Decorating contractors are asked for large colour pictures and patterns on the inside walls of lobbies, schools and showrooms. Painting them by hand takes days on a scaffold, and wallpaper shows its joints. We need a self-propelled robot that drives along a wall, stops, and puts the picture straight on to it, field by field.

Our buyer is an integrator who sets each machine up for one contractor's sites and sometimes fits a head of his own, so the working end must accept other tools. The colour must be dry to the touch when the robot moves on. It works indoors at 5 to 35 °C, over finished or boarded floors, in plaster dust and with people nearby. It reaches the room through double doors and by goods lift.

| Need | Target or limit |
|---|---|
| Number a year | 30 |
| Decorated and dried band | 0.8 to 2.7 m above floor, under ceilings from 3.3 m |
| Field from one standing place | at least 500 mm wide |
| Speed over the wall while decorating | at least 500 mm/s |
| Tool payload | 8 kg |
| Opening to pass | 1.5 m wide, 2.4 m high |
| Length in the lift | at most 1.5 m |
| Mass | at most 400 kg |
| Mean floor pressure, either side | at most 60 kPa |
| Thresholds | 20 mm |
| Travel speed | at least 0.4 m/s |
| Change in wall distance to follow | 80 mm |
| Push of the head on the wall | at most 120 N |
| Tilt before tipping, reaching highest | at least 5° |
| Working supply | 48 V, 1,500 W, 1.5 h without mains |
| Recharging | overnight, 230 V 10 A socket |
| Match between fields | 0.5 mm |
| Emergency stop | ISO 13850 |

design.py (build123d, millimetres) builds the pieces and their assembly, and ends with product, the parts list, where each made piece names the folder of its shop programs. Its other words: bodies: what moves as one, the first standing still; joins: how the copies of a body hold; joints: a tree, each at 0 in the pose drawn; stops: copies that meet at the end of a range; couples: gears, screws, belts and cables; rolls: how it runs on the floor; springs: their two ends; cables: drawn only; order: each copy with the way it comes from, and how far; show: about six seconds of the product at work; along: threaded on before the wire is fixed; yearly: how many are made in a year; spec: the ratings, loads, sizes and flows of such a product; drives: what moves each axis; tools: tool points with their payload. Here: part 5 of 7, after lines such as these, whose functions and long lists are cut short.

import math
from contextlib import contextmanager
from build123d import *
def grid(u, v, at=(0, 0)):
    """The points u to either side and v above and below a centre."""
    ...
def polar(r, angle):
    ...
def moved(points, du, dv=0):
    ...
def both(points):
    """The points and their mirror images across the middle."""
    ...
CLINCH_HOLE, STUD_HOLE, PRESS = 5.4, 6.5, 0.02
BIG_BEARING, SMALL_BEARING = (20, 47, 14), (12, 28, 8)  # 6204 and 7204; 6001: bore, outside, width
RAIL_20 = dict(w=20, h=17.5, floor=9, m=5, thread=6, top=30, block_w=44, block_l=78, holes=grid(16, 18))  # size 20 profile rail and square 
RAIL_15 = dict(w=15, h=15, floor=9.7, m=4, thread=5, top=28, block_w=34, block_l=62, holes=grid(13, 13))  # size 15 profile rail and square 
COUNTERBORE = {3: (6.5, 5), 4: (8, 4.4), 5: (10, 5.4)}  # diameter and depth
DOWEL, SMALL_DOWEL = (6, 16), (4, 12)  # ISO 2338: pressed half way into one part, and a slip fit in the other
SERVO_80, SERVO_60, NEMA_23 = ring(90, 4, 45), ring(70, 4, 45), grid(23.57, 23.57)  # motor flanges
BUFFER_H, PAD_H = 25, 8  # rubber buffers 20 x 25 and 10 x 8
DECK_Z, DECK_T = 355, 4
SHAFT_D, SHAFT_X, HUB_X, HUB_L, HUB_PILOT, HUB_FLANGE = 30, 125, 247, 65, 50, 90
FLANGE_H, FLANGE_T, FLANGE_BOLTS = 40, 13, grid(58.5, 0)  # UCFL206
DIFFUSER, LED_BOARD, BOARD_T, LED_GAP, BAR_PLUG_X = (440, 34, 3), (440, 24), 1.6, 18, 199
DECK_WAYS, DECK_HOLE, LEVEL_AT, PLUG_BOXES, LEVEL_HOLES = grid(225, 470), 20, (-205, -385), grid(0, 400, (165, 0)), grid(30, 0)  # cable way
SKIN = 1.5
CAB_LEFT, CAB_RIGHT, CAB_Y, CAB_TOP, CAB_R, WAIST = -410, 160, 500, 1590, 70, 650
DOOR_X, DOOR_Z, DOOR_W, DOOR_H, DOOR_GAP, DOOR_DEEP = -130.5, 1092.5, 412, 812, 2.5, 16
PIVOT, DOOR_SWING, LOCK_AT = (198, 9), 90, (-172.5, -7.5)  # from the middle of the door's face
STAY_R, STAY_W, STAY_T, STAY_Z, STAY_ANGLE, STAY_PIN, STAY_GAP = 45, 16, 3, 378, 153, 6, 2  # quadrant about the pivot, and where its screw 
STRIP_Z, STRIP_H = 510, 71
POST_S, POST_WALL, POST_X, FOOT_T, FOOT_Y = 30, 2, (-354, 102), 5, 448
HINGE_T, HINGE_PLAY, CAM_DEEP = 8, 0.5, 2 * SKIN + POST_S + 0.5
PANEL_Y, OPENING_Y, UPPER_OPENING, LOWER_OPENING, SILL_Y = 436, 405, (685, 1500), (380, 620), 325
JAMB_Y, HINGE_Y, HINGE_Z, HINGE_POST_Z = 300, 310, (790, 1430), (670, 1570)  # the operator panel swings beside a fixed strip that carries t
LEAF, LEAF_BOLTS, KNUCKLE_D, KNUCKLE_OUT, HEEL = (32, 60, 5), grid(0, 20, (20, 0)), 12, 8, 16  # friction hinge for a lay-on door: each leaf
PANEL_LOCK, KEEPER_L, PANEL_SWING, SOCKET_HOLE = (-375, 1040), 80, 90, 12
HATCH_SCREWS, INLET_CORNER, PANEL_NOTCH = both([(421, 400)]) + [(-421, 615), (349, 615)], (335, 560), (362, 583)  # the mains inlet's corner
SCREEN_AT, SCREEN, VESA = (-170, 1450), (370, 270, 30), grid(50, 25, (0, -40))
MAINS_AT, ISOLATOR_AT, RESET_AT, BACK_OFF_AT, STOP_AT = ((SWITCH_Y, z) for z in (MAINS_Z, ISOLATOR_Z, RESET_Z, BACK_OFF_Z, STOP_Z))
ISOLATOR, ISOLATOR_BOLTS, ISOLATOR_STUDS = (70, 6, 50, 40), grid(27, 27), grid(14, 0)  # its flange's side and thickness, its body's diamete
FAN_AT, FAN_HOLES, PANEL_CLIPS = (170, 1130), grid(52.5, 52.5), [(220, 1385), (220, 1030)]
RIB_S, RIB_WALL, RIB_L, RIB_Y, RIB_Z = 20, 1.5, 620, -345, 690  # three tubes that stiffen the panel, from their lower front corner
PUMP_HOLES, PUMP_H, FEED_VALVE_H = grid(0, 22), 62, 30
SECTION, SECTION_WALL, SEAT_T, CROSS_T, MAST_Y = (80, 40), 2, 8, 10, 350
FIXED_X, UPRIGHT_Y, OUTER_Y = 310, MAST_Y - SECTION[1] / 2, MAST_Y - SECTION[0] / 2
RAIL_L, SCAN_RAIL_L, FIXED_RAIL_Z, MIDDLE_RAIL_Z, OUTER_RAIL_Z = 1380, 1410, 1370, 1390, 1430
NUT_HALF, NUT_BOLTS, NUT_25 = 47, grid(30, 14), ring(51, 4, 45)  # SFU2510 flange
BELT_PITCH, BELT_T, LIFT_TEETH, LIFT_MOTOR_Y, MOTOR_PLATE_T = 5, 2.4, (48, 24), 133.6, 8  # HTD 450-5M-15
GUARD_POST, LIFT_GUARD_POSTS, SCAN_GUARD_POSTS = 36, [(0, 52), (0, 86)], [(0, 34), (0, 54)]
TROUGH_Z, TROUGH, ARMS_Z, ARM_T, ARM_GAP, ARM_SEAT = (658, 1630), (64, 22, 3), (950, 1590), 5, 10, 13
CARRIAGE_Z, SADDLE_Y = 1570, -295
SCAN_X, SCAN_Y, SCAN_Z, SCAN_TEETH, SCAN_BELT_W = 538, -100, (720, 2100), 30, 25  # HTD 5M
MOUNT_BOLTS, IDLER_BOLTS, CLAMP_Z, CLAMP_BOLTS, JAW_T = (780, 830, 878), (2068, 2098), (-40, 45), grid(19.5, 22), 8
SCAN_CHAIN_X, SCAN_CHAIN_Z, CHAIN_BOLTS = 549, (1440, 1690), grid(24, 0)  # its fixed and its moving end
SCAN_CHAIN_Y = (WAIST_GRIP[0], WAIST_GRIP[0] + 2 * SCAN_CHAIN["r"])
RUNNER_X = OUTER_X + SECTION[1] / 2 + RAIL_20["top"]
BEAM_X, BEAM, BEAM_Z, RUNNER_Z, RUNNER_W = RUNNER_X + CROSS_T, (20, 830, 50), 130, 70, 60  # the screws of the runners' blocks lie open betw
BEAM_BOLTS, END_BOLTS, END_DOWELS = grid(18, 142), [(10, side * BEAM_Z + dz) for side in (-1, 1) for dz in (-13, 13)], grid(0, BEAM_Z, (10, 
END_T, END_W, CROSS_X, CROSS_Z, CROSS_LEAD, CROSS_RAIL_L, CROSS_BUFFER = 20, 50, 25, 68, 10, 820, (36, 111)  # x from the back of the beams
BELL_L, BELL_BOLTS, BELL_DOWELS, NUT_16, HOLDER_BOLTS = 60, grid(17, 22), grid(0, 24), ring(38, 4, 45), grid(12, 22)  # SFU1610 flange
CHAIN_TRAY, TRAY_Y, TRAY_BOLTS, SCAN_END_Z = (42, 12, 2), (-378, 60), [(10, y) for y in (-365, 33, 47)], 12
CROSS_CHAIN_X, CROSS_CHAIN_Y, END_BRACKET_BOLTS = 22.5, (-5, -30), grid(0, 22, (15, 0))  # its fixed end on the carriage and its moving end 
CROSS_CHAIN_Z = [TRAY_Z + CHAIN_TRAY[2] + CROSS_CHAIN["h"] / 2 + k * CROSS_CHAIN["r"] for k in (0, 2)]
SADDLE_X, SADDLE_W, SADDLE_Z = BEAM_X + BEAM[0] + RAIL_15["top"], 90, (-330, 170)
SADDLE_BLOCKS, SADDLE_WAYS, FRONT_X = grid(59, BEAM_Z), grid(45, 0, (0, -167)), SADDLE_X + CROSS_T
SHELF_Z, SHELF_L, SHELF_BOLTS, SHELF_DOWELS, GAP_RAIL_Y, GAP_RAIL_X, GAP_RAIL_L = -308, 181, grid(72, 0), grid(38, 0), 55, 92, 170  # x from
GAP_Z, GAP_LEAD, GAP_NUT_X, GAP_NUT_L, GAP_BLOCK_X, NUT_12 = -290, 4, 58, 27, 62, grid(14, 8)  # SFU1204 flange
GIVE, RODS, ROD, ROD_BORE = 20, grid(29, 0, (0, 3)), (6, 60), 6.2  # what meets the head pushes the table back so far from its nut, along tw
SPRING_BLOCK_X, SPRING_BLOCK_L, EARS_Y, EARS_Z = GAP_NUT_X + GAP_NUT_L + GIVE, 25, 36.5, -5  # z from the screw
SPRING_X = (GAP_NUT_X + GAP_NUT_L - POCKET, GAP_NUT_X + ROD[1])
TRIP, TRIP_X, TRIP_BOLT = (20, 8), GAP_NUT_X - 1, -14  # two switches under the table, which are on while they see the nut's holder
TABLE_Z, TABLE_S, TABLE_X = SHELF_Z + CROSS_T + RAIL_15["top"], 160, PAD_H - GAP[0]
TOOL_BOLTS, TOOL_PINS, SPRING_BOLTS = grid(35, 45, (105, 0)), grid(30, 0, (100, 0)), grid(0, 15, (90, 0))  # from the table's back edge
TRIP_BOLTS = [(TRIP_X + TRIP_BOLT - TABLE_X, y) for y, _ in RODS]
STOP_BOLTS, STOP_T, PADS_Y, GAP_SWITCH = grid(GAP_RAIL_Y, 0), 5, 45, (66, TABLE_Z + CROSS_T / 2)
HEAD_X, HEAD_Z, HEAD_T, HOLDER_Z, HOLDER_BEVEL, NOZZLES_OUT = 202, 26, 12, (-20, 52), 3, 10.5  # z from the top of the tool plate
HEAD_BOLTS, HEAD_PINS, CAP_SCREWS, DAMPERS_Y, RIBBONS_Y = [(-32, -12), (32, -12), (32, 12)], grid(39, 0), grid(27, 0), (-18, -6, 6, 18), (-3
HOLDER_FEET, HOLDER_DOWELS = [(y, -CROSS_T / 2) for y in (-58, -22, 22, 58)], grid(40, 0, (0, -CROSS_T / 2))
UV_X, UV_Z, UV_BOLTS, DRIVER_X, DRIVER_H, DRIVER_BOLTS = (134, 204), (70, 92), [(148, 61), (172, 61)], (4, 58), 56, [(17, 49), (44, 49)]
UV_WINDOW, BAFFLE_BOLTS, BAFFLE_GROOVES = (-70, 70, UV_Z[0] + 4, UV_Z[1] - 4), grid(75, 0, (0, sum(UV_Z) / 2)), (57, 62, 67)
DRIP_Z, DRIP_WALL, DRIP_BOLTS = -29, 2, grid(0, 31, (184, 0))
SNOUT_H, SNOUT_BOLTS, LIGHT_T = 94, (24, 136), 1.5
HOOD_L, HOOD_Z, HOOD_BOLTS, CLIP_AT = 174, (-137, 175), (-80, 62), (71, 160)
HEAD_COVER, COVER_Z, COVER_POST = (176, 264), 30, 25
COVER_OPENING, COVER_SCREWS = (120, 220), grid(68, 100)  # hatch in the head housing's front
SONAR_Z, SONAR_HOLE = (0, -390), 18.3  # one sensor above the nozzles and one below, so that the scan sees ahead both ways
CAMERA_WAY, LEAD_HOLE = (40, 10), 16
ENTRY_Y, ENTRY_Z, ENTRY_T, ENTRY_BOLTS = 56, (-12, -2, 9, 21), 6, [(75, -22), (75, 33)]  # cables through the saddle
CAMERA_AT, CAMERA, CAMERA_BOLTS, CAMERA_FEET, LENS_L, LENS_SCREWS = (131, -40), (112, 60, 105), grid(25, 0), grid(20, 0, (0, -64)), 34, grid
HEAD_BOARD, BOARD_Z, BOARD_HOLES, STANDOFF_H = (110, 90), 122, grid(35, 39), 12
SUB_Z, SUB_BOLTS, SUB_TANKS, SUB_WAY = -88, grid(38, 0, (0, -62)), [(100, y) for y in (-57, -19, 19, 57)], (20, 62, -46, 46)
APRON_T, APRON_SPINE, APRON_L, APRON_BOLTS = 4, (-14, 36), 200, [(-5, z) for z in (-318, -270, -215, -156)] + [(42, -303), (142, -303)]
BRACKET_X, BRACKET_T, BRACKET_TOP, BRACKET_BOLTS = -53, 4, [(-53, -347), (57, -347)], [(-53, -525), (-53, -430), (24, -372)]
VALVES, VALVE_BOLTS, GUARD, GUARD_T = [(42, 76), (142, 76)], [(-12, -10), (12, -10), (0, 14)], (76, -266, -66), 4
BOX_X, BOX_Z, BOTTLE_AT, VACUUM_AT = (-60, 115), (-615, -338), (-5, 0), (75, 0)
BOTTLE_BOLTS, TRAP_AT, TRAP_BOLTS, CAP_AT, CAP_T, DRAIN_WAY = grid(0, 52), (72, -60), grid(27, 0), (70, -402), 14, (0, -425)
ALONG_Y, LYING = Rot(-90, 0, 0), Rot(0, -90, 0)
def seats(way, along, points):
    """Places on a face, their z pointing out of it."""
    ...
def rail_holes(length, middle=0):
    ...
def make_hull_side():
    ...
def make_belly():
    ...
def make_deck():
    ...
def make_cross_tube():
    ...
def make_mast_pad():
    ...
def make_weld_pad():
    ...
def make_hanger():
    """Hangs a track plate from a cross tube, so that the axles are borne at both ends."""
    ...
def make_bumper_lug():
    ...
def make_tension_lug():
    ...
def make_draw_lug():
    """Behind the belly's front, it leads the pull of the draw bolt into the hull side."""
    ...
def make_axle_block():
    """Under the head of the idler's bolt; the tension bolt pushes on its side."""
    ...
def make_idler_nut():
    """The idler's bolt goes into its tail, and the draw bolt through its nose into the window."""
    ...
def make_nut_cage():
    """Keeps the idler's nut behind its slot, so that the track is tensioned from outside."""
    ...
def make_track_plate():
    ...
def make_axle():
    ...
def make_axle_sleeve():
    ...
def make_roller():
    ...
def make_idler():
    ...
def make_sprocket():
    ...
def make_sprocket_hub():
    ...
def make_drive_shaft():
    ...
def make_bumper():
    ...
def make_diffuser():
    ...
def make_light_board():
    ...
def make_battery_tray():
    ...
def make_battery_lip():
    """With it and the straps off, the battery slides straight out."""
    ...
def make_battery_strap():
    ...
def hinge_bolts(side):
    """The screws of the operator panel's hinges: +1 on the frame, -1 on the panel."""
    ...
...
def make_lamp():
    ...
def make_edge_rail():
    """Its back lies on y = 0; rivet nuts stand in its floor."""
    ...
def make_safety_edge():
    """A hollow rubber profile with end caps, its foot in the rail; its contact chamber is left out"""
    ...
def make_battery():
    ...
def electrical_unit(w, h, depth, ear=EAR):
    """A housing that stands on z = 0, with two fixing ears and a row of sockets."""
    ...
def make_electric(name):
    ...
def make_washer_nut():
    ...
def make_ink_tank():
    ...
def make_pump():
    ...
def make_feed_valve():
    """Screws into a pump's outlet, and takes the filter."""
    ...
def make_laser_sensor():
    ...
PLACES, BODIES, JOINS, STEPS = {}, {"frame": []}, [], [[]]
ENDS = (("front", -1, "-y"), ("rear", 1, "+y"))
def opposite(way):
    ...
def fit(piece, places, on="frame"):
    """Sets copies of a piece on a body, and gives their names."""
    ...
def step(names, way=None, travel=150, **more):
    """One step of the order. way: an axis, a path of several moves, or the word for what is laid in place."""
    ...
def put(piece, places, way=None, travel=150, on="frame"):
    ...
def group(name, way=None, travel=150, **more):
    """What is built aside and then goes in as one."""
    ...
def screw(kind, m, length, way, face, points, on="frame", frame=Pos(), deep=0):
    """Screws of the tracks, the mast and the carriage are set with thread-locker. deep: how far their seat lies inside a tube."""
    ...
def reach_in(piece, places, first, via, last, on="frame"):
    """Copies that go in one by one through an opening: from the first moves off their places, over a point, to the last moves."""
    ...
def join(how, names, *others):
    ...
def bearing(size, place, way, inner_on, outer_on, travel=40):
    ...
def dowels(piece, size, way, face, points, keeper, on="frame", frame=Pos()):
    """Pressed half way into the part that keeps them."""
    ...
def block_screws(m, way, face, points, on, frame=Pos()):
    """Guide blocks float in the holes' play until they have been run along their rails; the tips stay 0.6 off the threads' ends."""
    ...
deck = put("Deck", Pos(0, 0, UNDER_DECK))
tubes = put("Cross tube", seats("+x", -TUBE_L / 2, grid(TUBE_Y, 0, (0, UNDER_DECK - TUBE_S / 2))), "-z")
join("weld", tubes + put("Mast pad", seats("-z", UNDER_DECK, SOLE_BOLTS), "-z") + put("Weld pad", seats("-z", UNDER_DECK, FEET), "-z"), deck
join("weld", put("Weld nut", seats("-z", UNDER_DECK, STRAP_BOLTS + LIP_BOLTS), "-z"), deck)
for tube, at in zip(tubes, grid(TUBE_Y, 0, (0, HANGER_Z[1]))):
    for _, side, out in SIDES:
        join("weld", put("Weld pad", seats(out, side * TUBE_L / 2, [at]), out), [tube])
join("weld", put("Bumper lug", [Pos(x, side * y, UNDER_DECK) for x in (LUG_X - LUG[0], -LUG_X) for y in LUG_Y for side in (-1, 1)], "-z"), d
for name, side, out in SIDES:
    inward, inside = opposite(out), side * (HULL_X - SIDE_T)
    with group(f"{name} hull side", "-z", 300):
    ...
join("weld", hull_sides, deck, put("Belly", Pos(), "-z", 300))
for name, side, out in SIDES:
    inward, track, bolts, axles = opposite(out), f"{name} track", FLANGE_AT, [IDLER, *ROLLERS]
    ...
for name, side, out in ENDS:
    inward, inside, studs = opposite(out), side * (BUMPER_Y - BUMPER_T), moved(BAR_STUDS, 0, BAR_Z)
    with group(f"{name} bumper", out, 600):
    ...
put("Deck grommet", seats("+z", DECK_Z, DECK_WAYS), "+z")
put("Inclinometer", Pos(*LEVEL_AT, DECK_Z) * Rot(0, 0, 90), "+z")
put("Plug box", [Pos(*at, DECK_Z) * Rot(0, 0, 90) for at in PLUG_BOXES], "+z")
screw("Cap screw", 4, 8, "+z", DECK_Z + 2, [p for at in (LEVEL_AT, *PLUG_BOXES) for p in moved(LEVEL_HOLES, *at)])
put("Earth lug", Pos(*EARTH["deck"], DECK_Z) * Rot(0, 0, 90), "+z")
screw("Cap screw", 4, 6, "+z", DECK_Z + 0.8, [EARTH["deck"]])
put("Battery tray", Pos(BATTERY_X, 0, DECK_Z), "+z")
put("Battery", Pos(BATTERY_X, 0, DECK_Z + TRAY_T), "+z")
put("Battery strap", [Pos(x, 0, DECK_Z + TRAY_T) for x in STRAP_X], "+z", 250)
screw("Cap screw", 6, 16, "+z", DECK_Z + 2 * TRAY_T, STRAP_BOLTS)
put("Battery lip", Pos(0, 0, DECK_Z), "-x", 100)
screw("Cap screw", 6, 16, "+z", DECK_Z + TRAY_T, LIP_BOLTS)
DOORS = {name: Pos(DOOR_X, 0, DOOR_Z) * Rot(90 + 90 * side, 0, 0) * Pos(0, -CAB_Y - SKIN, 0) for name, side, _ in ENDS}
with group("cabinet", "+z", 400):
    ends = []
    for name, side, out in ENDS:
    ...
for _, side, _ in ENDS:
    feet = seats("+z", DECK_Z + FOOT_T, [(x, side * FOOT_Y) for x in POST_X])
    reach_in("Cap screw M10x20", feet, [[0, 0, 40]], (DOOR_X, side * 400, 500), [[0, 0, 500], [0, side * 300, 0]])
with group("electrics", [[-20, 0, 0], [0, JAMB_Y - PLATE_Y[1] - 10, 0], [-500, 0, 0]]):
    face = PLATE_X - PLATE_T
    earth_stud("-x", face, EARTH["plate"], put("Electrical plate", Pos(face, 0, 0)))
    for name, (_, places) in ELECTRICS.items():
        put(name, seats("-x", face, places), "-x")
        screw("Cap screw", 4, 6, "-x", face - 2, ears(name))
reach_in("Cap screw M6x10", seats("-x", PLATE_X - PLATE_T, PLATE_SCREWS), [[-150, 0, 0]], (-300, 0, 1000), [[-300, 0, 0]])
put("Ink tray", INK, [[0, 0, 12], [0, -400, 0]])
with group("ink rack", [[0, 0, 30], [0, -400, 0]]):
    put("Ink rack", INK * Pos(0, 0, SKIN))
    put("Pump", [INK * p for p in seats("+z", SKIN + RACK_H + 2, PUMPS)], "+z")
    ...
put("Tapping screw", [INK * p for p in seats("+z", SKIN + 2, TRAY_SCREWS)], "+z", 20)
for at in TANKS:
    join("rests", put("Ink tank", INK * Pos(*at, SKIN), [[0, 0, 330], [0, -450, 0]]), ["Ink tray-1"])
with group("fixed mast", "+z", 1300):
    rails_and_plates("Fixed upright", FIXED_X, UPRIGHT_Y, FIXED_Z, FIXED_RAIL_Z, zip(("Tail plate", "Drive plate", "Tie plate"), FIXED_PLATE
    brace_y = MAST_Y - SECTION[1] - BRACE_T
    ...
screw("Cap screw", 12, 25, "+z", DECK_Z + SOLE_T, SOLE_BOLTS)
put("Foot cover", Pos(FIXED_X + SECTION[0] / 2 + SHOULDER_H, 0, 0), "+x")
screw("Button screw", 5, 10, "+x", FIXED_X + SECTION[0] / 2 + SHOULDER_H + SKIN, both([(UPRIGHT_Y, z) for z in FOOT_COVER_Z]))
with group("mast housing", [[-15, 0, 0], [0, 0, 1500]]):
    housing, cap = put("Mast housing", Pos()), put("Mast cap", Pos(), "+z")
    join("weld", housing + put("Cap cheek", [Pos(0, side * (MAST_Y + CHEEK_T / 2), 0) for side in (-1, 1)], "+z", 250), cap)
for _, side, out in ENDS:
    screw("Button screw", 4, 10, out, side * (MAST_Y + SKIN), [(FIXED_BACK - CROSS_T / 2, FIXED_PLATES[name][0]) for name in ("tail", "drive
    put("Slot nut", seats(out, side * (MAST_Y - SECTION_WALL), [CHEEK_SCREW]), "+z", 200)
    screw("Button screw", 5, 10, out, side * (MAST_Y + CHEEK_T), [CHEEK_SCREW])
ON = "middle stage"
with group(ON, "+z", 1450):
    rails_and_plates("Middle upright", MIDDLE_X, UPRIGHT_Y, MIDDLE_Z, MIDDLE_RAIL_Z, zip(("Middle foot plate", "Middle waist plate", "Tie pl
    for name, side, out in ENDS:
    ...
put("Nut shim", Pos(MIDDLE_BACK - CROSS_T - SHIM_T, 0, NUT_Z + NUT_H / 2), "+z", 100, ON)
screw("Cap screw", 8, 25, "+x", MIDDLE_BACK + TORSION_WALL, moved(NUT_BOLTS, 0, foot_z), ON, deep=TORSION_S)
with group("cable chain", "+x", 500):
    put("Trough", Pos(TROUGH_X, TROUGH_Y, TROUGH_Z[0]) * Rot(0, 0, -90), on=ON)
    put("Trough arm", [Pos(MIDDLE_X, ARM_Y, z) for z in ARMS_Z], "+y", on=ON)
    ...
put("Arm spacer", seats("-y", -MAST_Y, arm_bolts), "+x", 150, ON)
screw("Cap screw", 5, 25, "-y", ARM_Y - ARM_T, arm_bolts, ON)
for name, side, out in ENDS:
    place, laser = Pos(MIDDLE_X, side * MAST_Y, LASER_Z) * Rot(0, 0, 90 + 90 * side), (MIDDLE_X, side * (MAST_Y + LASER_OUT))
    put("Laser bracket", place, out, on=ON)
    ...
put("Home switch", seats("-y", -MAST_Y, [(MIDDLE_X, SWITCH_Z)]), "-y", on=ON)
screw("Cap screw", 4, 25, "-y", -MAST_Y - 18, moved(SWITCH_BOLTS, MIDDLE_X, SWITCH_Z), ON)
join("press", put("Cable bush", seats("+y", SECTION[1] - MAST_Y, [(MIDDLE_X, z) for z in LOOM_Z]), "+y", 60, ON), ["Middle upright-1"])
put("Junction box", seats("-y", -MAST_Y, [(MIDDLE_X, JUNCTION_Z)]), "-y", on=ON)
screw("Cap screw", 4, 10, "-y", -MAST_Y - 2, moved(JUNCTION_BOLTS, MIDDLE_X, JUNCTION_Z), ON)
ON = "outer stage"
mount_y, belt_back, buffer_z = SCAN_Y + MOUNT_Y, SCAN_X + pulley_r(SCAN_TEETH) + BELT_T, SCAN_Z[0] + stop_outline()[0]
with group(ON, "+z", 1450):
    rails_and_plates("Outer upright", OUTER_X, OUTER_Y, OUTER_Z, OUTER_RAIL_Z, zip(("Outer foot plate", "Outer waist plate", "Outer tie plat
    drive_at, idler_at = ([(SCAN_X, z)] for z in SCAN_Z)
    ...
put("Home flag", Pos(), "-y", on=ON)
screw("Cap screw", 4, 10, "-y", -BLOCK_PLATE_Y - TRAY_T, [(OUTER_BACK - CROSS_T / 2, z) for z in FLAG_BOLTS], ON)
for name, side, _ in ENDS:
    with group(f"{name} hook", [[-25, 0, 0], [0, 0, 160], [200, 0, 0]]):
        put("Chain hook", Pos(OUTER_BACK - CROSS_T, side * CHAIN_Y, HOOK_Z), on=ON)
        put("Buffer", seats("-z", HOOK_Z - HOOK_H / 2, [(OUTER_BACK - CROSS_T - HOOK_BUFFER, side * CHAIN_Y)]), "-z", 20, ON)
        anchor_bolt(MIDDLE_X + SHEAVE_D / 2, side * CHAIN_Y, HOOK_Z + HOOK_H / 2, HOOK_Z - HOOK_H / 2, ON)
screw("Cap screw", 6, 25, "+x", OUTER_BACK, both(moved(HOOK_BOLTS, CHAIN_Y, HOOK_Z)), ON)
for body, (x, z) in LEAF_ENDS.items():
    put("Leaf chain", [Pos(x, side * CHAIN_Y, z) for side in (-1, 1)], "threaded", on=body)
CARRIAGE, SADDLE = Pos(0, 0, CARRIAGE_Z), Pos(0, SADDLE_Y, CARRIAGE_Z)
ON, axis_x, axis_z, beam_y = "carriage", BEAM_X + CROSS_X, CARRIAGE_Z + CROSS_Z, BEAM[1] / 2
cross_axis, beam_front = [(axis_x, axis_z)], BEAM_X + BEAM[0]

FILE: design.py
with group(ON, "+z", 800):
    for side, way in ((-1, None), (1, "+z")):
        with group(f"beam {side:+}", way):
            place = CARRIAGE * Pos(BEAM_X, 0, side * BEAM_Z)
            beam = put("Beam", place, on=ON)
            for _, end, out in ENDS:
                dowels("Dowel", DOWEL, out, end * beam_y, moved(END_DOWELS[1:], 0, -BEAM_Z), beam, ON, place)
            put("Slide rail", place * Pos(BEAM[0], 0, 0) * Rot(90, 0, 0), "+x", on=ON)
            screw("Cap screw", 4, 18, "+x", BEAM[0] + RAIL_15["floor"], [(y, 0) for y in rail_holes(CROSS_RAIL_L)], ON, place)
            if side < 0:
                floor = BEAM[2] / 2 + CHAIN_TRAY[2]
                put("Chain tray", place * Pos(CROSS_CHAIN_X, TRAY_Y[1], BEAM[2] / 2) * Rot(90, 0, 0), "+z", 40, ON)
                screw("Button screw", 4, 10, "+z", floor, TRAY_BOLTS[:1], ON, place)
            else:
                put("Scan chain end", place * Pos(0, SCAN_CHAIN_Y[1], SCAN_END_Z), "-x", 40, ON)
                screw("Cap screw", 5, 16, "-x", -7, moved(CHAIN_BOLTS, SCAN_CHAIN_Y[1], SCAN_END_Z), ON, place)
    for name, side, _ in ENDS:
        with group(f"{name} runner", "-x"):
            put("Runner plate", CARRIAGE * Pos(RUNNER_X, side * OUTER_Y, 0), on=ON)
            put("Scan block", [CARRIAGE * Pos(RUNNER_X - RAIL_20["top"], side * OUTER_Y, z) for z in (-RUNNER_Z, RUNNER_Z)], "-x", on=ON)
            block_screws(5, "+x", BEAM_X, [p for z in (-RUNNER_Z, RUNNER_Z) for p in moved(RAIL_20["holes"], side * OUTER_Y, z)], ON, CARRIAGE)
    put("Belt carrier", CARRIAGE * Pos(RUNNER_X, SCAN_Y, 0), "-x", on=ON)
    screw("Sunk screw", 6, 20, "-x", RUNNER_X, both(moved(BEAM_BOLTS, OUTER_Y)) + moved(BEAM_BOLTS, SCAN_Y), ON, CARRIAGE)
put("Cross chain", CARRIAGE * Pos(BEAM_X + CROSS_CHAIN_X, CROSS_CHAIN_Y[0], CROSS_CHAIN_Z[0]), [[0, 0, 20], [100, 0, 0]], on=ON)  # once the blocks have been run in and tightened
screw("Button screw", 4, 12, "+z", floor + 3, TRAY_BOLTS[1:], ON, CARRIAGE * Pos(BEAM_X, 0, -BEAM_Z))
put("Scan belt", seats("-y", SCAN_Y, drive_at), "wound", on="outer stage")  # an open length, threaded round both pulleys; its ends meet in the jaw
guard_posts = moved(SCAN_GUARD_POSTS, *drive_at[0])
put("Guard post", seats("-y", mount_y, guard_posts), "-y", 50, "outer stage")
put("Scan guard", Pos(SCAN_X, mount_y - GUARD_POST, SCAN_Z[0]), "-y", 60, "outer stage")
screw("Cap screw", 4, 45, "-y", mount_y - GUARD_POST - SKIN, guard_posts, "outer stage")
put("Belt jaw", CARRIAGE * Pos(belt_back - BELT_T, SCAN_Y, 0), [[0, 100, 0], [150, 0, 0]], on=ON)
put("Belt clamp", CARRIAGE * Pos(RUNNER_X, SCAN_Y, 0), [[0, 100, 0], [150, 0, 0]], on=ON)
screw("Sunk screw", 5, 35, "+x", BEAM_X, moved(CLAMP_BOLTS, SCAN_Y), ON, CARRIAGE)
with group("cross screw", "+x"):
    cross_screw = fit("Cross screw", seats("+y", 0, cross_axis), "cross screw")
    step(cross_screw + fit("Cross nut", seats("-y", SADDLE_Y + 20, cross_axis)[0] * Rot(0, 0, 90), "saddle"))
    put("Cross nut holder", SADDLE * Pos(axis_x, 0, CROSS_Z), "-y", 200, "saddle")
    screw("Cap screw", 5, 20, "+y", 30, moved(NUT_16, axis_x, CROSS_Z), "saddle", SADDLE)

with group("saddle", "-y", 300):
    SHELF = SADDLE * Pos(FRONT_X, 0, SHELF_Z)
    put("Saddle", SADDLE * Pos(SADDLE_X, 0, 0), on="saddle")
    put("Slide block", [SADDLE * Pos(beam_front, y, z) * Rot(90, 0, 0) for y, z in SADDLE_BLOCKS], "-x", on="saddle")
    block_screws(4, "+x", FRONT_X, [p for at in SADDLE_BLOCKS for p in moved(RAIL_15["holes"], *at)], "saddle", SADDLE)
    put("Entry grip", SADDLE * Pos(FRONT_X, 0, 0), "+x", 30, "saddle")
    screw("Cap screw", 4, 16, "+x", FRONT_X + ENTRY_T, ENTRY_BOLTS, "saddle", SADDLE)
    put("Pad", [SADDLE * p for p in seats("+x", FRONT_X, grid(PADS_Y, 0, (0, TABLE_Z + CROSS_T / 2)))], "+x", 20, "saddle")
    put("Gap switch", SADDLE * seats("+x", FRONT_X + PAD_H - 1.5, [GAP_SWITCH])[0], "-x", 60, "saddle")  # it sees the table 2.5 mm before that meets the pads
    for way, face in (("+x", FRONT_X), ("-x", SADDLE_X)):
        put("Switch nut", SADDLE * seats(way, face, [GAP_SWITCH])[0], way, 40, "saddle")
    place = SADDLE * seats("+x", SADDLE_X, [(0, GAP_Z)])[0]
    step(fit("Gap motor", place, "saddle") + fit("Gap screw", place, "gap screw"), "-x", 220)
    screw("Cap screw", 4, 16, "+x", FRONT_X, moved(NEMA_23, 0, GAP_Z), "saddle", SADDLE)
    with group("gap nut", "+x", 150):
        NUT = SADDLE * Pos(FRONT_X, 0, GAP_Z)
        put("Gap nut holder", NUT * Pos(GAP_NUT_X, 0, 0), on="gap nut")
        put("Gap nut", place * Pos(0, 0, CROSS_T + GAP_NUT_X), "-x", 50, "gap nut")
        screw("Cap screw", 4, 16, "-x", GAP_NUT_X - 8, NUT_12, "gap nut", NUT)
        put("Guard spring", [NUT * p for p in seats("+x", SPRING_X[0], RODS)], "+x", 30, "gap nut")
        put("Spring block", NUT * Pos(SPRING_BLOCK_X, 0, 0), "+x", 30, "tool")
        put("Guide screw", [NUT * p for p in seats("-x", GAP_NUT_X, RODS)], "-x", 80, "tool")
    with group("shelf", [[8, 0, 0], [0, 0, -100]]):
        dowels("Small dowel", SMALL_DOWEL, "-x", 0, moved(SHELF_DOWELS, 0, CROSS_T / 2), put("Shelf", SHELF, on="saddle"), "saddle", SHELF)
        put("Gap rail", [SHELF * Pos(GAP_RAIL_X, side * GAP_RAIL_Y, CROSS_T) * LYING for side in (-1, 1)], "+z", 30, "saddle")
        screw("Cap screw", 4, 18, "+z", CROSS_T + RAIL_15["floor"], [(x, side * GAP_RAIL_Y) for x in rail_holes(GAP_RAIL_L, GAP_RAIL_X) for side in (-1, 1)], "saddle", SHELF)
    screw("Cap screw", 5, 20, "-x", SADDLE_X, moved(SHELF_BOLTS, 0, SHELF_Z + CROSS_T / 2), "saddle", SADDLE)
screw("Cap screw", 5, 20, "+x", FRONT_X, moved(HOLDER_BOLTS, 0, CROSS_Z), "saddle", SADDLE)
put("Cross chain end", SADDLE * Pos(SADDLE_X, CROSS_CHAIN_Y[1], CROSS_CHAIN_Z[1]), [[0, 320, 0], [150, 0, 0]], on="saddle")
screw("Cap screw", 4, 16, "+x", FRONT_X, moved(END_BRACKET_BOLTS, CROSS_CHAIN_Y[1], CROSS_CHAIN_Z[1]), "saddle", SADDLE)

for piece, (name, side, out) in zip(("Beam end", "Motor end"), ENDS):
    place = CARRIAGE * Rot(90 - 90 * side, 0, 0) * Pos(BEAM_X, beam_y, 0)
    with group(f"{name} beam end", out, 100):
        housing = put(piece, place, on=ON)
        put("Buffer", [place * p for p in seats("-y", 0, grid(0, CROSS_BUFFER[1], (CROSS_BUFFER[0], 0)))], opposite(out), 20, ON)
    screw("Cap screw", 6, 30, out, side * (beam_y + END_T), moved(END_BOLTS[2:], BEAM_X), ON, CARRIAGE)
    for k in range(2 if side > 0 else 1):
        rings = bearing(6001, seats(out, side * (beam_y + END_T + (k - 2) * SMALL_BEARING[2]), cross_axis), out, "cross screw", ON, 60)
        join("press", rings[0], cross_screw)
        if side > 0:
            join("press", rings[1], housing)
bell_y = beam_y + END_T
put("Small lock nut", seats("+y", bell_y, cross_axis), "+y", 40, "cross screw")
with group("motor bell", "+y", 80):
    place = Pos(axis_x, bell_y, axis_z)
    dowels("Small dowel", SMALL_DOWEL, "-y", 0, BELL_DOWELS, put("Motor bell", place, on=ON), ON, place)
screw("Cap screw", 5, 30, "-y", beam_y, moved(BELL_BOLTS, axis_x, axis_z), ON)
put("Coupling", seats("+y", bell_y + 29, cross_axis)[0] * Rot(0, 0, 180), "+y", 80, "cross screw")
place = seats("-y", bell_y + BELL_L, cross_axis)
step(fit("Cross servo", place, ON) + fit("Cross servo shaft", place, "cross screw"), "+y", 60)
screw("Cap screw", 5, 20, "+y", bell_y + BELL_L + 10, moved(SERVO_60, axis_x, axis_z), ON)
for y, r in ((20, 5), (38, 7)):
    put("Set screw M4x6", seats("+z", axis_z + r + 6, [(axis_x, bell_y + y)]), "+z", 30, "cross screw")

# ---------------------------------------------------------------- gap slide, tool and head housing
ON, TABLE = "tool", SADDLE * Pos(FRONT_X + TABLE_X, 0, TABLE_Z)
TOOL = TABLE * Pos(0, 0, 2 * CROSS_T)
with group("table", "+x", 200):
    table = put("Table", TABLE, on=ON)
    put("Slide block", [SHELF * Pos(GAP_BLOCK_X, side * GAP_RAIL_Y, CROSS_T) * LYING for side in (-1, 1)], "-z", 40, ON)
    block_screws(4, "+z", CROSS_T, both_rails(GAP_BLOCK_X - TABLE_X), ON, TABLE)
    for piece, at in zip(("Round pin", "Diamond pin"), TOOL_PINS):
        join("press", put(piece, TABLE * Pos(*at, CROSS_T), "+z", 30, ON), table)
screw("Sunk screw", 4, 16, "+z", CROSS_T, SPRING_BOLTS, ON, TABLE)
put("Trip switch", [TABLE * Pos(TRIP_X - TABLE_X, y, 0) for y, _ in RODS], [[TABLE_X - TRIP_X - 2, 0, 0], [0, 0, 60]], on=ON)
screw("Sunk screw", 3, 16, "+z", CROSS_T, TRIP_BOLTS, ON, TABLE)
with group("gap stop", "+x"):
    put("Stop plate", SHELF * Pos(SHELF_L, 0, 0), on="saddle")
    put("Pad", [SHELF * p for p in seats("-x", SHELF_L, grid(GAP_RAIL_Y, 0, (0, 31)))], "-x", 20, "saddle")
screw("Cap screw", 4, 12, "+x", SHELF_L + STOP_T, moved(STOP_BOLTS, 0, CROSS_T / 2), "saddle", SHELF)
dowels("Small dowel", SMALL_DOWEL, "+x", HEAD_X, HOLDER_DOWELS, put("Tool plate", TABLE * Pos(0, 0, CROSS_T), "+z", 40, ON), ON, TOOL)
screw("Cap screw", 6, 20, "+z", 0, TOOL_BOLTS, ON, TOOL)
put("Head driver", TOOL, "+z", 80, ON)
holder_face = HEAD_X + HEAD_T
with group("print head", "+x"):
    holder = put("Head holder", TOOL * Pos(HEAD_X, 0, 0), on=ON)
    head = put("Print head", TOOL * Pos(HEAD_X, 0, HEAD_Z), "-x", 60, ON)
    screw("Cap screw", 3, 12, "+x", holder_face - COUNTERBORE[3][1], moved(HEAD_BOLTS, 0, HEAD_Z), ON, TOOL)
    join("press", put("Damper", [TOOL * Pos(HEAD_X - 30, y, HEAD_Z - 12) for y in DAMPERS_Y], "-x", 40, ON), head)  # each grips its inlet by an O-ring
screw("Cap screw", 5, 16, "+x", holder_face - COUNTERBORE[5][1], HOLDER_FEET, ON, TOOL)
with group("drip tray", "-z", 60):
    tray = put("Drip tray", TOOL, on=ON)
    join("rests", put("Felt pad", TOOL, "+z", 50, ON), tray)
screw("Button screw", 4, 10, "-z", -CROSS_T - 3, DRIP_BOLTS, ON, TOOL)
with group("snout", "+x", 250):  # the lamp rides with the nozzles: its window begins 32 mm above their plate, and lies 9.5 mm further from the wall
    put("Snout", TOOL, on=ON)
    put("UV lamp", TOOL, "+x", 100, ON)
    for _, side, out in ENDS:
        screw("Button screw", 4, 8, out, side * (TABLE_S / 2 + LIGHT_T), UV_BOLTS, ON, TOOL)
for _, side, out in ENDS:
    screw("Button screw", 4, 8, out, side * (TABLE_S / 2 + LIGHT_T), [(x, -CROSS_T / 2) for x in SNOUT_BOLTS] + DRIVER_BOLTS, ON, TOOL)
put("Light trap", TOOL, "+x", 40, ON)
screw("Cap screw", 3, 12, "+x", holder_face - COUNTERBORE[3][1], BAFFLE_BOLTS, ON, TOOL)


def sonar(face, z):
    """Through the front wall of a box on the saddle."""
    put("Sonar", SADDLE * seats("+x", face, [(0, z)])[0], "+x", 60, "saddle")
    put("Sonar nut", SADDLE * seats("-x", face - LIGHT_T, [(0, z)])[0], "-x", 60, "saddle")


ON, FACE = "saddle", SADDLE * Pos(FRONT_X, 0, 0)
board_holes = moved(BOARD_HOLES, 0, BOARD_Z)
put("Standoff", [FACE * p for p in seats("+x", 0, board_holes)], "+x", 20, ON)
put("Head board", FACE * seats("+x", STANDOFF_H, [(0, BOARD_Z)])[0], "+x", on=ON)
screw("Cap screw", 3, 6, "+x", STANDOFF_H + BOARD_T, board_holes, ON, FACE)
with group("sub-tanks", "+x"):
    put("Tank shelf", FACE * Pos(0, 0, SUB_Z), on=ON)
    put("Sub tank", [FACE * p for p in seats("+z", SUB_Z + 2, SUB_TANKS)], "+z", on=ON)
    screw("Cap screw", 4, 10, "-z", SUB_Z, moved(SUB_TANKS, -12), ON, FACE)
screw("Cap screw", 4, 10, "+x", 2, SUB_BOLTS, ON, FACE)
HOUSING, half, cover_screws = SADDLE * Pos(SADDLE_X, 0, 0), SADDLE_W + LIGHT_T, moved(COVER_SCREWS, 0, COVER_Z)
with group("head housing", "+x", 250):
    housing = put("Head housing", HOUSING, on=ON)
    join("press", put("Clinch nut", [HOUSING * p for p in seats("-x", HOOD_L - LIGHT_T, cover_screws)], "-x", 10, ON), housing)
    put("Cover post", [HOUSING * p for p in seats("+x", HOOD_L, cover_screws)], "+x", 20, ON)
    camera = HOUSING * Pos(CAMERA_AT[0], -half, CAMERA_AT[1])
    lens = camera * Pos(CAMERA[0] / 2, 0, 0)
    step(fit("Camera", camera, ON) + fit("Camera foot", camera, ON) + fit("Camera hood", lens, ON) + fit("Camera grille", [camera * Pos(x, 0.4 - CAMERA[1], 0) for x in (-41, 39)], ON), "-y")
    screw("Button screw", 3, 8, "-y", -CAMERA[1], LENS_SCREWS, ON, lens)
    screw("Cap screw", 4, 8, "+y", -SADDLE_W, moved(CAMERA_BOLTS, *CAMERA_AT), ON, HOUSING)
    screw("Button screw", 4, 10, "-y", -half - 3, moved(CAMERA_FEET, *CAMERA_AT), ON, HOUSING)
    put("Nut M4", [HOUSING * p for p in seats("+y", -SADDLE_W, moved(CAMERA_FEET, *CAMERA_AT))], "+y", 15, ON)
    put("Valve", [HOUSING * Pos(x, -SADDLE_W, z) for x, z in VALVES], [[0, 20, 0], [0, 0, -300]], on=ON)
    screw("Button screw", 4, 8, "-y", -half, [p for at in VALVES for p in moved(VALVE_BOLTS, *at)] + [CLIP_AT], ON, HOUSING)
    put("Cable clip", HOUSING * Pos(CLIP_AT[0], -SADDLE_W, CLIP_AT[1]), "+y", 20, ON)
    put("Nut M4", HOUSING * seats("+y", 2 - SADDLE_W, [CLIP_AT])[0], "+y", 15, ON)
    put("Head grommet", HOUSING * seats("-y", -half, [CAMERA_WAY])[0], "-y", on=ON)
with group("waste box", "-z"):
    box, floor, box_y = put("Waste box", FACE, on=ON), BOX_Z[0] + LIGHT_T, SADDLE_W - BRACKET_T
    join("press", put("Clinch nut", [FACE * p for p in seats("-y", box_y - LIGHT_T, moved(CAP_SCREWS, *CAP_AT))], "-y", 10, ON), box)
    put("Head grommet", FACE * seats("+y", box_y, [DRAIN_WAY])[0], "+y", on=ON)
    put("Vacuum pump", FACE * Pos(*VACUUM_AT, floor), "+z", 300, ON)
    screw("Cap screw", 4, 10, "+z", floor + 2, moved(PUMP_HOLES, *VACUUM_AT), ON, FACE)
    put("Nut M4", [FACE * p for p in seats("-z", BOX_Z[0], moved(PUMP_HOLES, *VACUUM_AT))], "-z", 15, ON)
    sonar(FRONT_X + BOX_X[1], SONAR_Z[1])
    for piece, at, bolts in (("Trap bottle", TRAP_AT, TRAP_BOLTS), ("Waste bottle", BOTTLE_AT, BOTTLE_BOLTS)):
        put(piece, FACE * Pos(*at, floor), "+z", 300, ON)
        screw("Button screw", 4, 10, "-z", BOX_Z[0], moved(bolts, *at), ON, FACE)
    for _, side, out in ENDS:
        put("Box bracket", FACE * Pos(0, side * (SADDLE_W - BRACKET_T / 2), 0), out, on=ON)
        screw("Button screw", 4, 6, opposite(out), side * (box_y - LIGHT_T), BRACKET_BOLTS, ON, FACE)
for _, side, out in ENDS:
    screw("Button screw", 4, 10, out, side * half, [(CROSS_T / 2, z) for z in HOOD_BOLTS], ON, HOUSING)
    put("Apron", FACE * Pos(0, side * (SADDLE_W + APRON_T / 2), 0), [[0, side * 10, 0], [0, 0, -450]], on=ON)
    screw("Button screw", 4, 12, out, side * (SADDLE_W + APRON_T), APRON_BOLTS, ON, FACE)
    screw("Button screw", 4, 8, out, side * (SADDLE_W + APRON_T), BRACKET_TOP, ON, FACE)
    put("End guard", CARRIAGE * Pos(BEAM_X, side * (beam_y + END_T + GUARD_T / 2), 0), out, on="carriage")
    screw("Cap screw", 6, 35, out, side * (beam_y + END_T + GUARD_T), moved(END_BOLTS[:2], BEAM_X), "carriage", CARRIAGE)
put("Head cap", FACE * Pos(CAP_AT[0], box_y, CAP_AT[1]), "+y", 40, ON)
put("Thumb screw", [FACE * p for p in seats("+y", box_y + CAP_T, moved(CAP_SCREWS, *CAP_AT))], "+y", 30, ON)
with group("head cover", [[40, 0, 0], [0, 0, 200]]):  # once the plugs and tubes are on
    put("Head cover", HOUSING * Pos(HOOD_L, 0, COVER_Z), on=ON)
    sonar(SADDLE_X + HOOD_L + COVER_POST + LIGHT_T, SONAR_Z[0])
screw("Button screw", 4, 8, "+x", HOOD_L + COVER_POST + LIGHT_T, cover_screws, ON, HOUSING)

# ---------------------------------------------------------------- doors and panels
for name, side, out in ENDS:
    door = DOORS[name]
    stay = door * Pos(*PIVOT, STAY_Z)
    with group(f"{name} door", [[-40, 0, 0], [0, side * 150, 0]], turn={"at": list(stay.position), "axis": [0, 0, -side], "angle": DOOR_SWING}):  # it is hung open
        leaf = put("Door", door, on=f"{name} door")
        join("weld", put("Door stay", stay, opposite(out), on=f"{name} door"), leaf)
    way_out = [[0, -side * 250, 0], [-400, 0, 0]]  # through the operator's side
    for way, sign in (("-z", 1), ("+z", -1)):
        place = door * seats(way, sign * (DOOR_H / 2 - SKIN - HINGE_PLAY), [PIVOT])[0]
        put("Pivot screw", place, [[0, 0, side * sign * 350], [0, -side * 35, 0], [-270, 0, 0], *way_out])
    pin = stay * seats("-z", 0, [polar(STAY_R, STAY_ANGLE)])[0]
    put("Stay washer", pin * Pos(0, 0, -STAY_T - STAY_GAP), way_out)
    put("Stay screw", pin, [[0, 0, side * 100], [-200, 0, 0], *way_out])
    lock = door * seats("-y", 0, [LOCK_AT])[0]
    step(fit("Lock body", lock, f"{name} door") + fit("Lock barrel", lock, f"{name} lock"), out, 60)
    put("Lock nut", door * seats("+y", SKIN, [LOCK_AT])[0], way_out, on=f"{name} door")
    put("Lock cam", lock, way_out, on=f"{name} lock")


def from_inside(piece, places, back, on="frame", deep=50):
    """What goes on behind the operator's side, and comes in over the battery."""
    reach_in(piece, places, [[back, 0, 0]], (CAB_LEFT + deep, 0, LOWER_OPENING[1] - 25), [[-200, 0, 0]], on)


for piece, at in (("Mains inlet", MAINS_AT), ("Reset button", RESET_AT), ("Back-off key", BACK_OFF_AT), ("Stop button", STOP_AT)):
    put(piece, seats("-x", CAB_LEFT, [at]), "-x", 80)
    from_inside("Panel nut", seats("+x", CAB_LEFT + SKIN, [at]), 50)
put("Isolator", seats("-x", CAB_LEFT, [ISOLATOR_AT]), "-x", 80)
screw("Cap screw", 4, 16, "-x", CAB_LEFT - ISOLATOR[1], moved(ISOLATOR_BOLTS, *ISOLATOR_AT))
from_inside("Nut M4", seats("+x", CAB_LEFT + SKIN, moved(ISOLATOR_BOLTS, *ISOLATOR_AT)), ISOLATOR[3] + 20)
ON, face, hinges = "operator panel", CAB_LEFT - SKIN, [Pos(CAB_LEFT - KNUCKLE_OUT, HINGE_Y, z) for z in HINGE_Z]
with group(ON, "-x", 200):
    panel, rib_x = put("Operator panel", Pos(face, 0, 0), on=ON), CAB_LEFT + RIB_S / 2
    join("glue", put("Panel rib", Pos(rib_x, RIB_Y + RIB_S / 2, RIB_Z + RIB_S), "+x", on=ON), panel)
    join("glue", put("Panel rib", [Pos(rib_x, RIB_Y, RIB_Z + RIB_S / 2 + z) * ALONG_Y for z in (0, RIB_L + RIB_S)], "+x", on=ON), panel)
    put("Touch panel", seats("-x", face, [SCREEN_AT]), "-x", on=ON)
    screw("Cap screw", 4, 8, "+x", CAB_LEFT, moved(VESA, *SCREEN_AT), ON)
    put("Fan", seats("+x", CAB_LEFT, [FAN_AT]), "+x", on=ON)
    screw("Button screw", 4, 10, "-x", face, moved(FAN_HOLES, *FAN_AT) + PANEL_CLIPS, ON)
    put("Cable clip", [Pos(CAB_LEFT, *at) * Rot(0, 0, -90) for at in PANEL_CLIPS], "+x", 20, ON)
    put("Nut M4", seats("+x", CAB_LEFT + 2, PANEL_CLIPS), "+x", 15, ON)
    step(fit("Hinge leaf", hinges) + fit("Hinge wing", hinges, ON), "-x", 40)
    screw("Button screw", 4, 12, "-x", face - LEAF[2], hinge_bolts(-1), ON)
    put("Nut M4", seats("+x", CAB_LEFT, hinge_bolts(-1)), "+x", 15, ON)
    lock = seats("-x", face, [PANEL_LOCK])[0]
    step(fit("Lock body", lock, ON) + fit("Lock barrel", lock, "panel lock"), "-x", 60)
    put("Lock nut", seats("+x", CAB_LEFT, [PANEL_LOCK]), "+x", 50, ON)
screw("Cap screw", 4, 16, "-x", CAB_LEFT - LEAF[2], hinge_bolts(1))
from_inside("Nut M4", seats("+x", CAB_LEFT + SKIN + POST_WALL, hinge_bolts(1)), POST_S + 15)
from_inside("Lock cam", [lock], 15, "panel lock", 15)
with group("battery panel", "-x"):
    panel = put("Battery panel", Pos(face, 0, 0))
    join("glue", put("Side strip", Pos(face - SKIN, 0, STRIP_Z + STRIP_H / 2), "-x"), panel)
screw("Button screw", 4, 8, "-x", face, HATCH_SCREWS)


def copies(piece, shape):
    return [place * shape for place in PLACES[piece]]


if __name__ == "__main__":
    assembly = Compound(children=[
        *copies("Deck", make_deck()),  # Deck
        *copies("Cross tube", make_cross_tube()),  # Cross tube
        *copies("Mast pad", make_mast_pad()),  # Mast pad
        *copies("Weld pad", make_weld_pad()),  # Weld pad
        *copies("Bumper lug", make_bumper_lug()),  # Bumper lug
        *copies("Hull side", make_hull_side()),  # Hull side
        *copies("Belly", make_belly()),  # Belly
        *copies("Tension lug", make_tension_lug()),  # Tension lug
        *copies("Draw lug", make_draw_lug()),  # Draw lug
        *copies("Axle block", make_axle_block()),  # Axle block
        *copies("Idler nut", make_idler_nut()),  # Idler nut
        *copies("Nut cage", make_nut_cage()),  # Nut cage
        *copies("Axle", make_axle()),  # Axle
        *copies("Drive shaft", make_drive_shaft()),  # Drive shaft
        *copies("Sprocket hub", make_sprocket_hub()),  # Sprocket hub
        *copies("Sprocket", make_sprocket()),  # Sprocket
        *copies("Idler", make_idler()),  # Idler
        *copies("Roller", make_roller()),  # Roller
        *copies("Axle sleeve", make_axle_sleeve()),  # Axle sleeve
        *copies("Track plate", make_track_plate()),  # Track plate
        *copies("Hanger", make_hanger()),  # Hanger
        *copies("Bumper", make_bumper()),  # Bumper
        *copies("Diffuser", make_diffuser()),  # Diffuser
        *copies("Light board", make_light_board()),  # Light board
        *copies("Battery tray", make_battery_tray()),  # Battery tray
        *copies("Battery strap", make_battery_strap()),  # Battery strap
        *copies("Battery lip", make_battery_lip()),  # Battery lip
        *copies("Cross rail", make_cross_rail()),  # Cross rail
        *copies("Post", make_post()),  # Post
        *copies("Post foot", make_post_foot()),  # Post foot
        *copies("Door lug", make_door_lug()),  # Door lug
        *copies("Stay lug", make_stay_lug()),  # Stay lug
        *copies("Tray rail", make_tray_rail()),  # Tray rail
        *copies("Top rail", make_top_rail()),  # Top rail
        *copies("Hinge post", make_hinge_post()),  # Hinge post
        *copies("Lock keeper", make_lock_keeper()),  # Lock keeper
        *copies("Plate bar", make_plate_bar()),  # Plate bar
        *copies("Ledge", make_ledge()),  # Ledge
        *copies("Trough well", make_trough_well()),  # Trough well
        *copies("Wall panel", make_wall_panel()),  # Wall panel
        *copies("Hood", make_hood()),  # Hood
        *copies("Front skirt", make_front_skirt()),  # Front skirt
        *copies("Front panel", make_front_panel()),  # Front panel
        *copies("Rear skirt", make_rear_skirt()),  # Rear skirt
        *copies("Rear panel", make_rear_panel()),  # Rear panel
        *copies("Side frame", make_side_frame()),  # Side frame
        *copies("Front surround", make_front_surround()),  # Front surround
        *copies("End strip", make_end_strip()),  # End strip
        *copies("Rear surround", make_rear_surround()),  # Rear surround
        *copies("Electrical plate", make_electrical_plate()),  # Electrical plate
        *copies("Ink tray", make_ink_tray()),  # Ink tray
        *copies("Ink rack", make_ink_rack()),  # Ink rack
        *copies("Fixed upright", make_fixed_upright()),  # Fixed upright
        *copies("Tail plate", make_tail_plate()),  # Tail plate
        *copies("Drive plate", make_drive_plate()),  # Drive plate
        *copies("Tie plate", make_tie_plate()),  # Tie plate
        *copies("Sole", make_sole()),  # Sole
        *copies("Brace", make_brace()),  # Brace
        *copies("Nut bracket", make_nut_bracket()),  # Nut bracket
        *copies("Nut shim", make_nut_shim()),  # Nut shim
        *copies("Bearing block", make_bearing_block()),  # Bearing block
        *copies("Tail block", make_tail_block()),  # Tail block
        *copies("Chain anchor", make_chain_anchor()),  # Chain anchor
        *copies("Drive tube", make_drive_tube()),  # Drive tube
        *copies("Motor plate", make_motor_plate()),  # Motor plate
        *copies("Lift guard", make_lift_guard()),  # Lift guard
        *copies("Foot cover", make_foot_cover()),  # Foot cover
        *copies("Mast housing", make_mast_housing()),  # Mast housing
        *copies("Mast cap", make_mast_cap()),  # Mast cap
        *copies("Cap cheek", make_cap_cheek()),  # Cap cheek
        *copies("Middle upright", make_middle_upright()),  # Middle upright
        *copies("Middle foot plate", make_middle_foot_plate()),  # Middle foot plate
        *copies("Middle waist plate", make_middle_waist_plate()),  # Middle waist plate
        *copies("Sheave axle", make_sheave_axle()),  # Sheave axle
        *copies("Sheave", make_sheave()),  # Sheave
        *copies("Foot tube", make_foot_tube()),  # Foot tube
        *copies("Trough", make_trough()),  # Trough
        *copies("Trough arm", make_trough_arm()),  # Trough arm
        *copies("Laser bracket", make_laser_bracket()),  # Laser bracket
        *copies("Outer upright", make_outer_upright()),  # Outer upright
        *copies("Outer foot plate", make_outer_foot_plate()),  # Outer foot plate
        *copies("Outer waist plate", make_outer_waist_plate()),  # Outer waist plate
        *copies("Outer tie plate", make_outer_tie_plate()),  # Outer tie plate
        *copies("Scan mount", make_scan_mount()),  # Scan mount
        *copies("Stop block", make_stop_block()),  # Stop block
        *copies("Idler block", make_idler_block()),  # Idler block
        *copies("Jack plate", make_jack_plate()),  # Jack plate
        *copies("Home flag", make_home_flag()),  # Home flag
        *copies("Chain hook", make_chain_hook()),  # Chain hook
        *copies("Beam", make_beam()),  # Beam
        *copies("Chain tray", make_chain_tray()),  # Chain tray
        *copies("Runner plate", make_runner_plate()),  # Runner plate
        *copies("Belt carrier", make_belt_carrier()),  # Belt carrier
        *copies("Scan guard", make_scan_guard()),  # Scan guard
        *copies("Belt clamp", make_belt_clamp()),  # Belt clamp
        *copies("Cross nut holder", make_cross_nut_holder()),  # Cross nut holder
        *copies("Saddle", make_saddle()),  # Saddle
        *copies("Gap nut holder", make_gap_nut_holder()),  # Gap nut holder
        *copies("Spring block", make_spring_block()),  # Spring block
        *copies("Guard spring", make_guard_spring()),  # Guard spring
        *copies("Shelf", make_shelf()),  # Shelf
        *copies("Beam end", make_beam_end()),  # Beam end
        *copies("Motor end", make_motor_end()),  # Motor end
        *copies("End guard", make_end_guard()),  # End guard
        *copies("Motor bell", make_motor_bell()),  # Motor bell
        *copies("Table", make_table()),  # Table
        *copies("Stop plate", make_stop_plate()),  # Stop plate
        *copies("Tool plate", make_tool_plate()),  # Tool plate
        *copies("Head holder", make_head_holder()),  # Head holder
        *copies("Drip tray", make_drip_tray()),  # Drip tray
        *copies("Light trap", make_light_trap()),  # Light trap
        *copies("Snout", make_snout()),  # Snout
        *copies("Head board", make_head_board()),  # Head board
        *copies("Tank shelf", make_tank_shelf()),  # Tank shelf
        *copies("Head housing", make_head_housing()),  # Head housing
        *copies("Head cover", make_head_cover()),  # Head cover
        *copies("Waste box", make_waste_box()),  # Waste box
        *copies("Box bracket", make_box_bracket()),  # Box bracket
        *copies("Apron", make_apron()),  # Apron
        *copies("Door", make_door()),  # Door
        *copies("Door stay", make_door_stay()),  # Door stay
        *copies("Operator panel", make_operator_panel()),  # Operator panel
        *copies("Panel rib", make_panel_rib()),  # Panel rib
        *copies("Battery panel", make_battery_panel()),  # Battery panel
        *copies("Side strip", make_side_strip()),  # Side strip
        *copies("Weld nut", hex_ring(11, 6, 5)),  # Weld nut
        *copies("Weld nut M10", hex_ring(17, 10, 8)),  # Weld nut M10
        *copies("Weld nut M12", hex_ring(19, 12, 10)),  # Weld nut M12
        *copies("Washer M10", stack((20, 0, 2), bore=10.5)),  # Washer M10
        *copies("Washer M8", stack((16, 0, 1.6), bore=8.4)),  # Washer M8
        *copies("Nut M8", make_nut(8)),  # Nut M8
        *copies("Flange housing", make_flange_housing()),  # Flange housing
        *copies("Flange ring", stack((42, 2, FLANGE_H), bore=SHAFT_D)),  # Flange ring
        *copies("Washer M12", stack((24, 0, 2.5), bore=13)),  # Washer M12
        *copies("Nut M12", make_nut(12)),  # Nut M12
        *copies("Key", make_key()),  # Key
        *copies("Track motor", make_track_motor()),  # Track motor
        *copies("Track motor output", make_track_motor_output()),  # Track motor output
        *copies("Inner ring 6204", make_inner_ring(BIG_BEARING)),  # Inner ring 6204
        *copies("Outer ring 6204", make_outer_ring(BIG_BEARING)),  # Outer ring 6204
        *copies("Track", make_track()),  # Track
        *copies("Long stud", stack((5.5, 0, 1), (4, 1, 30))),  # Long stud
        *copies("Lamp", make_lamp()),  # Lamp
        *copies("Lamp nut", stack((72, 0, 8), bore=60)),  # Lamp nut
        *copies("Safety edge", make_safety_edge()),  # Safety edge
        *copies("Edge rail", make_edge_rail()),  # Edge rail
        *copies("Board spacer", stack((8, 0, LED_GAP), bore=4.3)),  # Board spacer
        *copies("Nut M4", make_nut(4)),  # Nut M4
        *copies("Washer nut", make_washer_nut()),  # Washer nut
        *copies("Deck grommet", make_grommet(DECK_HOLE, DECK_T, 1)),  # Deck grommet
        *copies("Inclinometer", electrical_unit(40, 46, 24)),  # Inclinometer
        *copies("Plug box", electrical_unit(40, 46, 30)),  # Plug box
        *copies("Earth lug", make_earth_lug()),  # Earth lug
        *copies("Battery", make_battery()),  # Battery
        *copies("Clinch nut", stack((CLINCH_HOLE, -0.9, 0), (7.9, 0, 2), bore=4)),  # Clinch nut
        *copies("Short stud", stack((5.5, 0, 1), (4, 1, 8))),  # Short stud
        *copies("Stop button", stack((22, -45, 0), (30, 0, 10), (18, 10, 16), (40, 16, 28))),  # Stop button

        *copies("Panel nut", hex_ring(27, 22, 5)),  # Panel nut
        *copies("Grommet", make_grommet(54, SKIN)),  # Grommet
        *copies("Chain foot", make_chain_foot()),  # Chain foot
        *copies("Small grommet", make_grommet(30, SKIN)),  # Small grommet
        *copies("Servo driver", make_electric("Servo driver")),  # Servo driver
        *copies("Stepper driver", make_electric("Stepper driver")),  # Stepper driver
        *copies("Motion controller", make_electric("Motion controller")),  # Motion controller
        *copies("Safety relay", make_electric("Safety relay")),  # Safety relay
        *copies("Contactor", make_electric("Contactor")),  # Contactor
        *copies("Precharge resistor", make_electric("Precharge resistor")),  # Precharge resistor
        *copies("Fuse holder", make_electric("Fuse holder")),  # Fuse holder
        *copies("Converter", make_electric("Converter")),  # Converter
        *copies("Terminal block", make_electric("Terminal block")),  # Terminal block
        *copies("Mains breaker", make_electric("Mains breaker")),  # Mains breaker
        *copies("Charger", make_electric("Charger")),  # Charger
        *copies("Print controller", make_electric("Print controller")),  # Print controller
        *copies("Charge fuse", make_electric("Charge fuse")),  # Charge fuse
        *copies("Control fuses", make_electric("Control fuses")),  # Control fuses
        *copies("Pump", make_pump()),  # Pump
        *copies("Feed valve", make_feed_valve()),  # Feed valve
        *copies("Ink filter", stack((8, -8, 0), (26, 0, 45), (6, 45, 56))),  # Ink filter
        *copies("Tapping screw", make_tapping_screw()),  # Tapping screw
        *copies("Ink tank", make_ink_tank()),  # Ink tank
        *copies("Mast rail", make_rail(RAIL_20, RAIL_L)),  # Mast rail
        *copies("Scan rail", make_rail(RAIL_20, SCAN_RAIL_L)),  # Scan rail
        *copies("Lift screw", make_lift_screw()),  # Lift screw
        *copies("Lift nut", make_ball_nut(25, 40, 85, 62, 48, 12, NUT_25, 6)),  # Lift nut
        *copies("Buffer", stack((6, -10, 0), (20, 0, BUFFER_H))),  # Buffer
        *copies("Inner ring 7204", make_inner_ring(BIG_BEARING)),  # Inner ring 7204
        *copies("Outer ring 7204", make_outer_ring(BIG_BEARING)),  # Outer ring 7204
        *copies("Large lock nut", stack((28, 0, 1), (32, 1, 10), bore=20)),  # Large lock nut
        *copies("Lift brake", make_lift_brake()),  # Lift brake
        *copies("Lift brake hub", make_lift_brake_hub()),  # Lift brake hub
        *copies("Anchor bolt", make_anchor_bolt()),  # Anchor bolt
        *copies("Leaf chain", make_leaf_chain()),  # Leaf chain
        *copies("Lift servo", make_lift_servo()),  # Lift servo
        *copies("Lift servo shaft", keyed_shaft(19, -59, 35, 6, 8)),  # Lift servo shaft
        *copies("Nut M6", make_nut(6)),  # Nut M6
        *copies("Screw pulley", make_pulley(LIFT_TEETH[0], 15, 15, 5)),  # Screw pulley
        *copies("Motor pulley", make_pulley(LIFT_TEETH[1], 15, 19, 6)),  # Motor pulley
        *copies("Lift belt", make_belt(LIFT_TEETH, LIFT_MOTOR_Y, 15)),  # Lift belt
        *copies("Guard post", stack((8, 0, GUARD_POST), bore=4.3)),  # Guard post
        *copies("Cord grip", make_cord_grip()),  # Cord grip
        *copies("Slot nut", make_slot_nut()),  # Slot nut
        *copies("Mast block", make_flange_block()),  # Mast block
        *copies("Scan block", make_guide_block(RAIL_20)),  # Scan block
        *copies("Cable chain", make_cable_chain()),  # Cable chain
        *copies("Chain pin", stack((20, -6, 0), (30, 0, 2))),  # Chain pin
        *copies("Arm spacer", stack((12, 0, ARM_GAP), bore=5.3)),  # Arm spacer
        *copies("Laser sensor", make_laser_sensor()),  # Laser sensor
